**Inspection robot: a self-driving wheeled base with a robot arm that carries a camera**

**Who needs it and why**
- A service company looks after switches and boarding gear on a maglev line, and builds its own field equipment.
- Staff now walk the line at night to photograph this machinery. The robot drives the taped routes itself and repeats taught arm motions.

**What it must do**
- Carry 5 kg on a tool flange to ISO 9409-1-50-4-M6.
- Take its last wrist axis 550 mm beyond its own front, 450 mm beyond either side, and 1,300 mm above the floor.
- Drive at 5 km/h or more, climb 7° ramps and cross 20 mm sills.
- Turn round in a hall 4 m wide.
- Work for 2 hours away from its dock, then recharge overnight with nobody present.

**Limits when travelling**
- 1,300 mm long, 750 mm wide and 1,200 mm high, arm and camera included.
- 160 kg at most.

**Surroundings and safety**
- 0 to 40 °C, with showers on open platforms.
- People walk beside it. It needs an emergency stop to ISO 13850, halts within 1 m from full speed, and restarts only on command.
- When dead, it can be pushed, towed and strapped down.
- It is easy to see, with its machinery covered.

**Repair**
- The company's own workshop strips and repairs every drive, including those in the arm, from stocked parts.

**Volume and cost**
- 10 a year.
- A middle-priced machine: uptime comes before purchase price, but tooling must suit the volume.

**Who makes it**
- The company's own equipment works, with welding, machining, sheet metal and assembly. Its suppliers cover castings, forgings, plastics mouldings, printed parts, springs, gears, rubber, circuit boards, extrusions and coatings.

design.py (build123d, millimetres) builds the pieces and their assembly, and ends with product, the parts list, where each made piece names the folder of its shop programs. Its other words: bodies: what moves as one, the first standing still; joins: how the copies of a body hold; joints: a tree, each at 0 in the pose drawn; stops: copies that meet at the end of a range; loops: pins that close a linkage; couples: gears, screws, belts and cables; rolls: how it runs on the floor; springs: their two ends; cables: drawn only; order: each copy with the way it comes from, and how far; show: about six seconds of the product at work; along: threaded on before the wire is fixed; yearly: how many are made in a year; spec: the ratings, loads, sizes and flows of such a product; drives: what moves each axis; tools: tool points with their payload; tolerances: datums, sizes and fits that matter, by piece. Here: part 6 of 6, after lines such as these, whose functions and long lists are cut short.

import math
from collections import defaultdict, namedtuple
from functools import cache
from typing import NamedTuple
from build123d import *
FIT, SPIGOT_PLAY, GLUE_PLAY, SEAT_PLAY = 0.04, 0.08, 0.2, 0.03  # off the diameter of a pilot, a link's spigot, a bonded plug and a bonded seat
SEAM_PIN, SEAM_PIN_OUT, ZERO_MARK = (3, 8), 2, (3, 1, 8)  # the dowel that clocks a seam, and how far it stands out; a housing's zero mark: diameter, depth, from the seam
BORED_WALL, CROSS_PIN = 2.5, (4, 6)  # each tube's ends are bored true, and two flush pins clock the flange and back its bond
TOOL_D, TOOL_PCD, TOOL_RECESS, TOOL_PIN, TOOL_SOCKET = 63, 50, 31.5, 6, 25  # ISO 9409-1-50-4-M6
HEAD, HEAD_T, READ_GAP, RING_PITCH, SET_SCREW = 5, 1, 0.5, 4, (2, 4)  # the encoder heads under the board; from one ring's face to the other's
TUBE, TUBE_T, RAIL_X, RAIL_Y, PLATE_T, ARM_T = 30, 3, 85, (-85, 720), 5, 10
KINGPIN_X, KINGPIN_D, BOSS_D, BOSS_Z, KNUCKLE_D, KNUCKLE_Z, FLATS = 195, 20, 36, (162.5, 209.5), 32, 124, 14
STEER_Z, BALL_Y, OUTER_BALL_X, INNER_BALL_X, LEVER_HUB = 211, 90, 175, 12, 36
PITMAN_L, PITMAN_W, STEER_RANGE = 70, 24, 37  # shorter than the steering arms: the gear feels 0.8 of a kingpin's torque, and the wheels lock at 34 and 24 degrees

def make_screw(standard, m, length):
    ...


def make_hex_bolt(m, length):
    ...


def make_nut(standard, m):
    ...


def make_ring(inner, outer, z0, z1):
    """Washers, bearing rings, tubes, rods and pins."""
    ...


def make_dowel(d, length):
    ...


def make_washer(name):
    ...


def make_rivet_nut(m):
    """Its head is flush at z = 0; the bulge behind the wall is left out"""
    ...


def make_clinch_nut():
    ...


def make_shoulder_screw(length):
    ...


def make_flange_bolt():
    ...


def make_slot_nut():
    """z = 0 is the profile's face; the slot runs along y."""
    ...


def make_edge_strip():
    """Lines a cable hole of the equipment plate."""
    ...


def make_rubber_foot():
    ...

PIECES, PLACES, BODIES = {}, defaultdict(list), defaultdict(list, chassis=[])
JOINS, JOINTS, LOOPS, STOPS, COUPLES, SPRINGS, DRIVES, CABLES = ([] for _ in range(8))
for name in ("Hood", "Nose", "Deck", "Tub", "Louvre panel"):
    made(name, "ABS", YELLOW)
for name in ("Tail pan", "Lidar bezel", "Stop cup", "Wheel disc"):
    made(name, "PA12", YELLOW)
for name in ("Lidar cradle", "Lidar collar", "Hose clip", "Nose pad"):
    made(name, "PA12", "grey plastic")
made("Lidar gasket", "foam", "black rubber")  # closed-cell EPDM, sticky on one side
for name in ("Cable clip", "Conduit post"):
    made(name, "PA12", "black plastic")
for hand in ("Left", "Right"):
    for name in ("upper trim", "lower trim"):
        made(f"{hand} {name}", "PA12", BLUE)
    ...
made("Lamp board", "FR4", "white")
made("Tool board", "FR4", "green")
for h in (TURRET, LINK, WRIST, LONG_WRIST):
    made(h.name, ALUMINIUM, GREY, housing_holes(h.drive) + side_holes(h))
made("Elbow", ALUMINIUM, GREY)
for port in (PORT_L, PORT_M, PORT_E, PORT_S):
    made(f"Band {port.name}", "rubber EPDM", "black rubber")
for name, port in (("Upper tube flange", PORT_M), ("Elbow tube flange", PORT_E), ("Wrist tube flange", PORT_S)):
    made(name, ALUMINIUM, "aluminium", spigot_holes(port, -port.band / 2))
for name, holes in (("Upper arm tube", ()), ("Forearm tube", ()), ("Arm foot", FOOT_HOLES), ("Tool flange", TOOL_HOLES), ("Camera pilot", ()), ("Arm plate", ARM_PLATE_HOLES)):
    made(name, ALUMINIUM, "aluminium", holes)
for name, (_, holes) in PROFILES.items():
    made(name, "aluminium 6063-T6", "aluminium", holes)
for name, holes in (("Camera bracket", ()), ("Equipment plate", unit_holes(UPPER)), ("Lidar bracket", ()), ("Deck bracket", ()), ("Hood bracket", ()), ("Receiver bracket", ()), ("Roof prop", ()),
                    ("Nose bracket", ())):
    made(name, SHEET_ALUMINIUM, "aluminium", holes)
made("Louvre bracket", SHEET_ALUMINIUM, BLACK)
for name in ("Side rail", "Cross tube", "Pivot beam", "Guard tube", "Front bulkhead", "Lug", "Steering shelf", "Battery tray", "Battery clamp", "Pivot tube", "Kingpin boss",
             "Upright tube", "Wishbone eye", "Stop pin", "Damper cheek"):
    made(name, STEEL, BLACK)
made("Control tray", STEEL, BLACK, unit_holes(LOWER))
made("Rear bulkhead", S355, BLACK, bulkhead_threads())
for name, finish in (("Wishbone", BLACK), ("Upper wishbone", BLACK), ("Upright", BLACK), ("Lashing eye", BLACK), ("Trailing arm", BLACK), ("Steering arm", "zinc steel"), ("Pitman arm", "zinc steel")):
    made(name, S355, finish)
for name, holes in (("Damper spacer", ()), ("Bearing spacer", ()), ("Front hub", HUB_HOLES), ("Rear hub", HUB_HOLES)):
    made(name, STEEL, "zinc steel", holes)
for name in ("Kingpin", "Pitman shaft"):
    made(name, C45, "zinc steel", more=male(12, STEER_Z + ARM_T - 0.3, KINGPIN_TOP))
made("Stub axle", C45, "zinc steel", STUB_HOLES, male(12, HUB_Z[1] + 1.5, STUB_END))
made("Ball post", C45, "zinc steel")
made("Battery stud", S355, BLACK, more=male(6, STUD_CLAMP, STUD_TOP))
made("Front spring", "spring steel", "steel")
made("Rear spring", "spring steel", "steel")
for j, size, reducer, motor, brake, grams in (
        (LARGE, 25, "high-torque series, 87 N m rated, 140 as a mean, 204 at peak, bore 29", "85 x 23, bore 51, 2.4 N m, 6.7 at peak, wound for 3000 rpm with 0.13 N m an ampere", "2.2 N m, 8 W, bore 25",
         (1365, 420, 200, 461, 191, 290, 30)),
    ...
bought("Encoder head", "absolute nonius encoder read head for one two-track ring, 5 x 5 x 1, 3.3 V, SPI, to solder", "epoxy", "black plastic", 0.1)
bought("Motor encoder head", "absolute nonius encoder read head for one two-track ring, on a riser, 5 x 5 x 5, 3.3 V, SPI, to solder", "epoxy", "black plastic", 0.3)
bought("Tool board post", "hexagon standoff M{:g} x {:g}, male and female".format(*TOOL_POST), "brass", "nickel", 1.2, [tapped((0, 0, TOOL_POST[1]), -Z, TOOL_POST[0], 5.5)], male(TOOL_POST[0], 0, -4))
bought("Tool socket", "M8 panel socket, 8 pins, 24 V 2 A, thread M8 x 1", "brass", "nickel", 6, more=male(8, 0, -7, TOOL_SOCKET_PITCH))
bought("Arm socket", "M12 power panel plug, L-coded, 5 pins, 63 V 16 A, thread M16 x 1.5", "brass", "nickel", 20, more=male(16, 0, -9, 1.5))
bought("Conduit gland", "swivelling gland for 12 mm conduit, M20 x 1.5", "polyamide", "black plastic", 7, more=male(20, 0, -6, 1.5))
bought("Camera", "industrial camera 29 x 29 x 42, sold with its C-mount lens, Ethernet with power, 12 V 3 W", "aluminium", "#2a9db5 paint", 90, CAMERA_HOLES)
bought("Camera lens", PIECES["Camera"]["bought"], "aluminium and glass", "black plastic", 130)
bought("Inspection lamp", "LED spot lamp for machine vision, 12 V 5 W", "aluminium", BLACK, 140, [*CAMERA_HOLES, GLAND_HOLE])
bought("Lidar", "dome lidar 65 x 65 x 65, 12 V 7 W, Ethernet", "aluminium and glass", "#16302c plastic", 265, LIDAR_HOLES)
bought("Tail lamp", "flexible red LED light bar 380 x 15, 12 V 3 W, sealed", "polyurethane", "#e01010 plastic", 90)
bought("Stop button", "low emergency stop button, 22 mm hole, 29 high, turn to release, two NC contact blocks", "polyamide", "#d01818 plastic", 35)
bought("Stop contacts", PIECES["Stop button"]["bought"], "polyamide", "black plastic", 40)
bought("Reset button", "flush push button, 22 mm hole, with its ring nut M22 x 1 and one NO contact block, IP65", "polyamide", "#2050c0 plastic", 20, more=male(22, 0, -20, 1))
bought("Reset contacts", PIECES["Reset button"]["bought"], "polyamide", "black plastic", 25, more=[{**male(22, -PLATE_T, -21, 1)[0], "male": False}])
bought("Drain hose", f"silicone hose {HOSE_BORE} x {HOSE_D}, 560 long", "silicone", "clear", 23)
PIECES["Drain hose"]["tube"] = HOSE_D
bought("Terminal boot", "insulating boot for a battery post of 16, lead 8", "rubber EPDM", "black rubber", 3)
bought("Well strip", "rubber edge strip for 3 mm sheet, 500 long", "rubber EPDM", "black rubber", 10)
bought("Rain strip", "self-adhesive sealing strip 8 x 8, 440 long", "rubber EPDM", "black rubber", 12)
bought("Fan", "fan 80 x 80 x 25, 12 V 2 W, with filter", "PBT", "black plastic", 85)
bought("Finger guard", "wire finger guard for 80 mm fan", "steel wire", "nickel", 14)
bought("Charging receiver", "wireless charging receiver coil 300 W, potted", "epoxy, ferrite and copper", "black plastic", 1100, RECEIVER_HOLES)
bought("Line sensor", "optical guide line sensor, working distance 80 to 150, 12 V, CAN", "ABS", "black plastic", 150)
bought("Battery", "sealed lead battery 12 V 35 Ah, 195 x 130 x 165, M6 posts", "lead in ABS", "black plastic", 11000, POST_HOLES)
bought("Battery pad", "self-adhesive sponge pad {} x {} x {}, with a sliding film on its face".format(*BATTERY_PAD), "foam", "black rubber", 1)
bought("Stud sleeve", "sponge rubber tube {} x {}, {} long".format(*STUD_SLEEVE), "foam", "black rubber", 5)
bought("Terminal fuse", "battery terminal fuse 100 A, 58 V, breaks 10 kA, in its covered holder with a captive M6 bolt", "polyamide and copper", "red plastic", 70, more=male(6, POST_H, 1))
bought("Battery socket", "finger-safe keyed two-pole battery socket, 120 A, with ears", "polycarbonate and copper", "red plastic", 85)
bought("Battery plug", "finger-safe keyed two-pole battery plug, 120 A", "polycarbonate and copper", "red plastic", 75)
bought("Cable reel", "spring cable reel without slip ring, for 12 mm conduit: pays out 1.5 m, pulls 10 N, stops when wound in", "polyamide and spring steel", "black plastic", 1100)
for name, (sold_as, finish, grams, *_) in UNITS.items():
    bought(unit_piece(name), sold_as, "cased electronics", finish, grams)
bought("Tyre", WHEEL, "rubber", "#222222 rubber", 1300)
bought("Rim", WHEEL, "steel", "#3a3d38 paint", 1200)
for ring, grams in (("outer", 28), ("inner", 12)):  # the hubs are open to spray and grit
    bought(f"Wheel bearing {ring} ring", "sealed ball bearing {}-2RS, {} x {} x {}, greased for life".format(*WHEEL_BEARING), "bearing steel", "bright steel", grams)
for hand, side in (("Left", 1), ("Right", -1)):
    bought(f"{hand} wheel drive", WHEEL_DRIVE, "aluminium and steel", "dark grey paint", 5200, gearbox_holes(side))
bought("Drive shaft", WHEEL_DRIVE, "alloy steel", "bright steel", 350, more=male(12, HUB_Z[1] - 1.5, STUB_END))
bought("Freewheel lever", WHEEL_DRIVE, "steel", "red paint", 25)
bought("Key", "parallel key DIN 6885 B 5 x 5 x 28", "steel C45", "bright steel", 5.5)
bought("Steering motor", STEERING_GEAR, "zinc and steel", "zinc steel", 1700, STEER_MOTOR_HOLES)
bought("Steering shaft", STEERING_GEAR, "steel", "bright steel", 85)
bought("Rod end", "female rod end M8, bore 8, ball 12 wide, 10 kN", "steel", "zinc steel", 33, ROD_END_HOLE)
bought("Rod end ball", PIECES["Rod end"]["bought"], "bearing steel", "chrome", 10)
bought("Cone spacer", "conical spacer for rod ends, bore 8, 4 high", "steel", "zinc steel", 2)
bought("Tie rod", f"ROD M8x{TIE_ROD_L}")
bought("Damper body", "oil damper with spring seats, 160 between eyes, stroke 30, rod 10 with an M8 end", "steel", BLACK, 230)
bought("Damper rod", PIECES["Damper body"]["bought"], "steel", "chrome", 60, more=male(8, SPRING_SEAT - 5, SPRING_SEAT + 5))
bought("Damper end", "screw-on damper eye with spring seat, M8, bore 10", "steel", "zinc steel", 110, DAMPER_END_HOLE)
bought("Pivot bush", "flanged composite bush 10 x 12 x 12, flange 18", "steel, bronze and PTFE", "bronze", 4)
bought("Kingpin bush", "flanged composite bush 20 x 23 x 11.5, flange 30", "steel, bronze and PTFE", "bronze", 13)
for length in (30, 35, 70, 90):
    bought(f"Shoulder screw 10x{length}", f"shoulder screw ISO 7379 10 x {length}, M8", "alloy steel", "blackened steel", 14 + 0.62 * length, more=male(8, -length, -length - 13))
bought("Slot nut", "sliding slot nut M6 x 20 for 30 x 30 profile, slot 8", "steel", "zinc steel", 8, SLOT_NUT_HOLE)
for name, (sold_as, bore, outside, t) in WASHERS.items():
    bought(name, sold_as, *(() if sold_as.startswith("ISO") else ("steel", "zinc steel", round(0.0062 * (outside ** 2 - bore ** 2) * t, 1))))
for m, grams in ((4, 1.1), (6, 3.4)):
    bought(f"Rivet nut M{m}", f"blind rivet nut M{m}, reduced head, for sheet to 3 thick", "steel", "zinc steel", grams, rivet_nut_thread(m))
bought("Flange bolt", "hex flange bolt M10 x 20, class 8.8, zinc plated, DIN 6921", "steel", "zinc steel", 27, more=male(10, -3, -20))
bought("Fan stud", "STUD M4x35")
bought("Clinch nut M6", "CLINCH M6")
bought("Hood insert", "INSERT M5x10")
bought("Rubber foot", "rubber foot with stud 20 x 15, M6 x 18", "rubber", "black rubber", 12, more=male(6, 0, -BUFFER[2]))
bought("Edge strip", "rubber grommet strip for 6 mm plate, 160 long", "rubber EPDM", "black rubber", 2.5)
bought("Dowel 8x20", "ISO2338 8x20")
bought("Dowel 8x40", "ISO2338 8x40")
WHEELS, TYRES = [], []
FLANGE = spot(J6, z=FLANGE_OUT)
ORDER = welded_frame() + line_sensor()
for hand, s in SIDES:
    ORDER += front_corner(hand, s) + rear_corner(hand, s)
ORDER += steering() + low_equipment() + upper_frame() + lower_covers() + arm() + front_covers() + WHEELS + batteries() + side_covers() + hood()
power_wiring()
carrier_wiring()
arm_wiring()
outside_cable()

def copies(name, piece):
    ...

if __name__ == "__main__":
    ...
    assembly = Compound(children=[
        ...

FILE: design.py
        *copies("Shoulder screw 10x30", make_shoulder_screw(30)),  # Shoulder screw 10x30
        *copies("Shoulder screw 10x35", make_shoulder_screw(35)),  # Shoulder screw 10x35
        *copies("Shoulder screw 10x70", make_shoulder_screw(70)),  # Shoulder screw 10x70
        *copies("Shoulder screw 10x90", make_shoulder_screw(90)),  # Shoulder screw 10x90
        *copies("Slot nut", make_slot_nut()),  # Slot nut
        *copies("Washer M5", make_washer("Washer M5")),  # Washer M5
        *copies("Washer M6", make_washer("Washer M6")),  # Washer M6
        *copies("Washer M12", make_washer("Washer M12")),  # Washer M12
        *copies("Thick washer M12", make_washer("Thick washer M12")),  # Thick washer M12
        *copies("Large washer M8", make_washer("Large washer M8")),  # Large washer M8
        *copies("Rivet nut M4", make_rivet_nut(4)),  # Rivet nut M4
        *copies("Rivet nut M6", make_rivet_nut(6)),  # Rivet nut M6
        *copies("Flange bolt", make_flange_bolt()),  # Flange bolt
        *copies("Fan stud", make_ring(0, 4, 0, 35)),  # Fan stud
        *copies("Clinch nut M6", make_clinch_nut()),  # Clinch nut M6
        *copies("Hood insert", make_ring(5, 6, -10, 0)),  # Hood insert
        *copies("Rubber foot", make_rubber_foot()),  # Rubber foot
        *copies("Edge strip", make_edge_strip()),  # Edge strip
        *copies("Dowel 8x20", make_ring(0, 8, 0, 20)),  # Dowel 8x20
        *copies("Dowel 8x40", make_ring(0, 8, 0, 40)),  # Dowel 8x40
        *copies("Dowel 3x8", make_dowel(*SEAM_PIN)),  # Dowel 3x8
        *copies("Dowel 4x6", make_dowel(*CROSS_PIN)),  # Dowel 4x6
        *copies("Dowel 6x8", make_dowel(TOOL_PIN, 8)),  # Dowel 6x8
        *copies("Cap screw M4x35", make_screw("ISO4762", 4, 35)),  # Cap screw M4x35
        *copies("Lock nut M8", make_nut("ISO10511", 8)),  # Lock nut M8
        *copies("Lock nut M12", make_nut("ISO10511", 12)),  # Lock nut M12
        *copies("Cap screw M8x12", make_screw("ISO4762", 8, 12)),  # Cap screw M8x12
        *copies("Cap screw M8x20", make_screw("ISO4762", 8, 20)),  # Cap screw M8x20
        *copies("Cap screw M6x12", make_screw("ISO4762", 6, 12)),  # Cap screw M6x12
        *copies("Thin nut M8", make_nut("ISO4035", 8)),  # Thin nut M8
        *copies("Cap screw M8x65", make_screw("ISO4762", 8, 65)),  # Cap screw M8x65
        *copies("Hex bolt M8x45", make_hex_bolt(8, 45)),  # Hex bolt M8x45
        *copies("Cap screw M4x8", make_screw("ISO4762", 4, 8)),  # Cap screw M4x8
        *copies("Lock nut M6", make_nut("ISO10511", 6)),  # Lock nut M6
        *copies("Button screw M8x20", make_screw("ISO7380", 8, 20)),  # Button screw M8x20
        *copies("Button screw M8x45", make_screw("ISO7380", 8, 45)),  # Button screw M8x45
        *copies("Cap screw M6x45", make_screw("ISO4762", 6, 45)),  # Cap screw M6x45
        *copies("Cap screw M4x12", make_screw("ISO4762", 4, 12)),  # Cap screw M4x12
        *copies("Button screw M6x16", make_screw("ISO7380", 6, 16)),  # Button screw M6x16
        *copies("Thin nut M6", make_nut("ISO4035", 6)),  # Thin nut M6
        *copies("Button screw M6x20", make_screw("ISO7380", 6, 20)),  # Button screw M6x20
        *copies("Button screw M6x35", make_screw("ISO7380", 6, 35)),  # Button screw M6x35
        *copies("Button screw M6x10", make_screw("ISO7380", 6, 10)),  # Button screw M6x10
        *copies("Cap screw M3x8", make_screw("ISO4762", 3, 8)),  # Cap screw M3x8
        *copies("Cap screw M4x10", make_screw("ISO4762", 4, 10)),  # Cap screw M4x10
        *copies("Button screw M6x12", make_screw("ISO7380", 6, 12)),  # Button screw M6x12
        *copies("Tapping screw 2.9x9.5", make_screw("TAPPING", 2.9, 9.5)),  # Tapping screw 2.9x9.5
        *copies("Lock nut M4", make_nut("ISO10511", 4)),  # Lock nut M4
        *copies("Tapping screw 4.2x16", make_screw("TAPPING", 4.2, 16)),  # Tapping screw 4.2x16
        *copies("Cap screw M3x10", make_screw("ISO4762", 3, 10)),  # Cap screw M3x10
        *copies("Cap screw M3x16", make_screw("ISO4762", 3, 16)),  # Cap screw M3x16
        *copies("Cap screw M4x20", make_screw("ISO4762", 4, 20)),  # Cap screw M4x20
        *copies("Cap screw M3x6", make_screw("ISO4762", 3, 6)),  # Cap screw M3x6
        *copies("Cap screw M3x12", make_screw("ISO4762", 3, 12)),  # Cap screw M3x12
        *copies("Countersunk screw M4x16", make_screw("ISO10642", 4, 16)),  # Countersunk screw M4x16
        *copies("Cap screw M2x8", make_screw("ISO4762", 2, 8)),  # Cap screw M2x8
        *copies("Cap screw M2x12", make_screw("ISO4762", 2, 12)),  # Cap screw M2x12
        *copies("Cap screw M2.5x6", make_screw("ISO4762", 2.5, 6)),  # Cap screw M2.5x6
        *copies("Cap screw M2.5x12", make_screw("ISO4762", 2.5, 12)),  # Cap screw M2.5x12
        *copies("Countersunk screw M3x12", make_screw("ISO10642", 3, 12)),  # Countersunk screw M3x12
        *copies("Cap screw M8x25", make_screw("ISO4762", 8, 25)),  # Cap screw M8x25
        *copies("Button screw M5x16", make_screw("ISO7380", 5, 16)),  # Button screw M5x16
        *copies("Button screw M5x10", make_screw("ISO7380", 5, 10)),  # Button screw M5x10
        *copies("Cap screw M2x6", make_screw("ISO4762", 2, 6)),  # Cap screw M2x6
        *copies("Set screw M2x4", make_screw("ISO4026", *SET_SCREW)),  # Set screw M2x4
    ])

product = {
    "name": "Maglev equipment inspection robot",
    "yearly": 10,

    "pieces": PIECES, "bodies": BODIES, "joins": JOINS, "joints": JOINTS, "loops": LOOPS, "stops": STOPS, "couples": COUPLES, "springs": SPRINGS,
    "drives": DRIVES, "order": ORDER,
    # Supply rails
    #   24 V, 100 A, always live: two 12 V 35 Ah batteries in series, each with a 100 A fuse on its plus post and a plug of its own, to the fuse block
    #   24 V, 20 A, always live: the fuse block's fused outlet, from the charging box (300 W). That box lives on the dock's power, so it charges with the breaker off or tripped
    #   24 V, 80 A: through the main breaker, whose handle under the tail switches all loads off and takes a padlock; its low-voltage trip drops the loads only
    #   24 V, 80 A switched: behind the two contactors in series, 16 mm2 a pole (100 A). Wheels 2 x 13 A, steering 3 A and arm converter 27 A make 56 A rated; breaker and fuses pass their 122 A peak for 10 s
    #   24 V, 30 A: the first contactor's fused outlet, 2 x 4 mm2, to the arm converter; 24 V, 15 A: a fused outlet of the breaker, to the sensor converter
    #   48 V, 12.5 A: arm converter to the arm controller, then with the CAN pair to the foot's socket and from board to board through the six hollow joints to the tool board.
    #       The bus plugs have three contacts a pole in the large joints (15 A) and two in the wrists (10 A, for 7.5 A at most). Controller and tool board each end the CAN line with 120 ohms
    #   24 V, 1 A: the tool board's converter, fused on both sides, to the tool socket
    #   12 V, 10 A: sensor converter, with a fused outlet for the computer (which feeds both lidars, camera and inspection lamp), each lamp, each fan, the safety relay and the contactors' coils
    #   12 V and 3.3 V on each drive board, from two step-down converters: gate drivers; processor with its crystal, current amplifiers, encoder heads
    # Loads
    #   rear wheel motors (2 x 13 A, 40 A at peak): wheel controller, 8 mm cable each; their brakes, encoders and freewheel switches (which bar driving): its brake outputs and inputs, 5 mm cable each
    #   steering motor (3 A, 15 A at peak) and its angle sensor: the third channel and an analogue input, one 6 mm cable; line sensor: the wheel controller's CAN and 12 V, 4 mm cable
    #   base, shoulder and elbow motors (13 A, 16.5 A at peak; plug 15 A, 30 A at peak) and wrist motors (3 A, 4.8 A at peak; plug 6 A): the three half bridges of each joint's drive board, wires to J3
    #   joint brakes (24 V coils, pulsed from 48 V): Q7 of each drive board, its gate driven with 12 V, wires to J4
    #   motor and output encoder rings: a head each under the drive board, soldered, on its SPI
    #   lidars: computer, 6 mm cable each; camera and inspection lamp: computer, through the reel and the 12 mm conduit outside the arm
    #   head lamps and tail lamp (3.5 mm cables) and both fans (3 mm): outlets of the sensor converter
    #   stop button: both contacts to the safety relay, 5 mm cable; the relay drops both contactors and the arm controller's safe torque off, so each drive is cut twice and all brakes close
    #   contactors: a coil from each of two relay outputs, and both mirror contacts in the relay's feedback loop, 4 mm cable each: one that sticks bars the reset. Each precharges before it closes
    #   reset button, beside the breaker's handle: the safety relay's start input, 4 mm cable; nothing moves again until it is pressed
    "cables": CABLES,
    # The flats that the steering levers go on are gauged from the journal
    "tolerances": {name: {"features": [{"at": [s * FLATS / 2, 0, STEER_Z + ARM_T / 2], "place": FIT / 2} for s in (1, -1)]} for name in ("Kingpin", "Pitman shaft")},
    "rolls": {"along": [0, -1, 0], "wheels": TYRES},
    "tools": [{"on": "Tool flange-1", "at": list(FLANGE), "payload_kg": 5}],
    "show": [{"move": {"roll": 400}, "seconds": 1.2},
             {"move": {"shoulder": -70, "elbow": 85, "wrist 1": 15}, "seconds": 1.5},
             {"light": True, "seconds": 0.3},
             {"move": {"base": -20, "wrist 2": 30, "wrist 3": 90}, "seconds": 0.9},
             {"move": {"base": 105, "wrist 2": -40, "wrist 3": -90}, "seconds": 1.8},
             {"move": {"base": 0, "wrist 2": 0, "wrist 3": 0}, "seconds": 0.9},
             {"move": {"shoulder": 0, "elbow": 0, "wrist 1": 0, "steering": STEER_RANGE, "left front suspension": 0, "right front suspension": 0}, "seconds": 1.4}],
    "spec": {"grams": 120000,
             "size": [640, None, None], "volts": 24, "watts": 1200,
             "mates": [["Tool flange-1", "PCD 50"], ["Arm foot-1", "PCD 132"]]}}
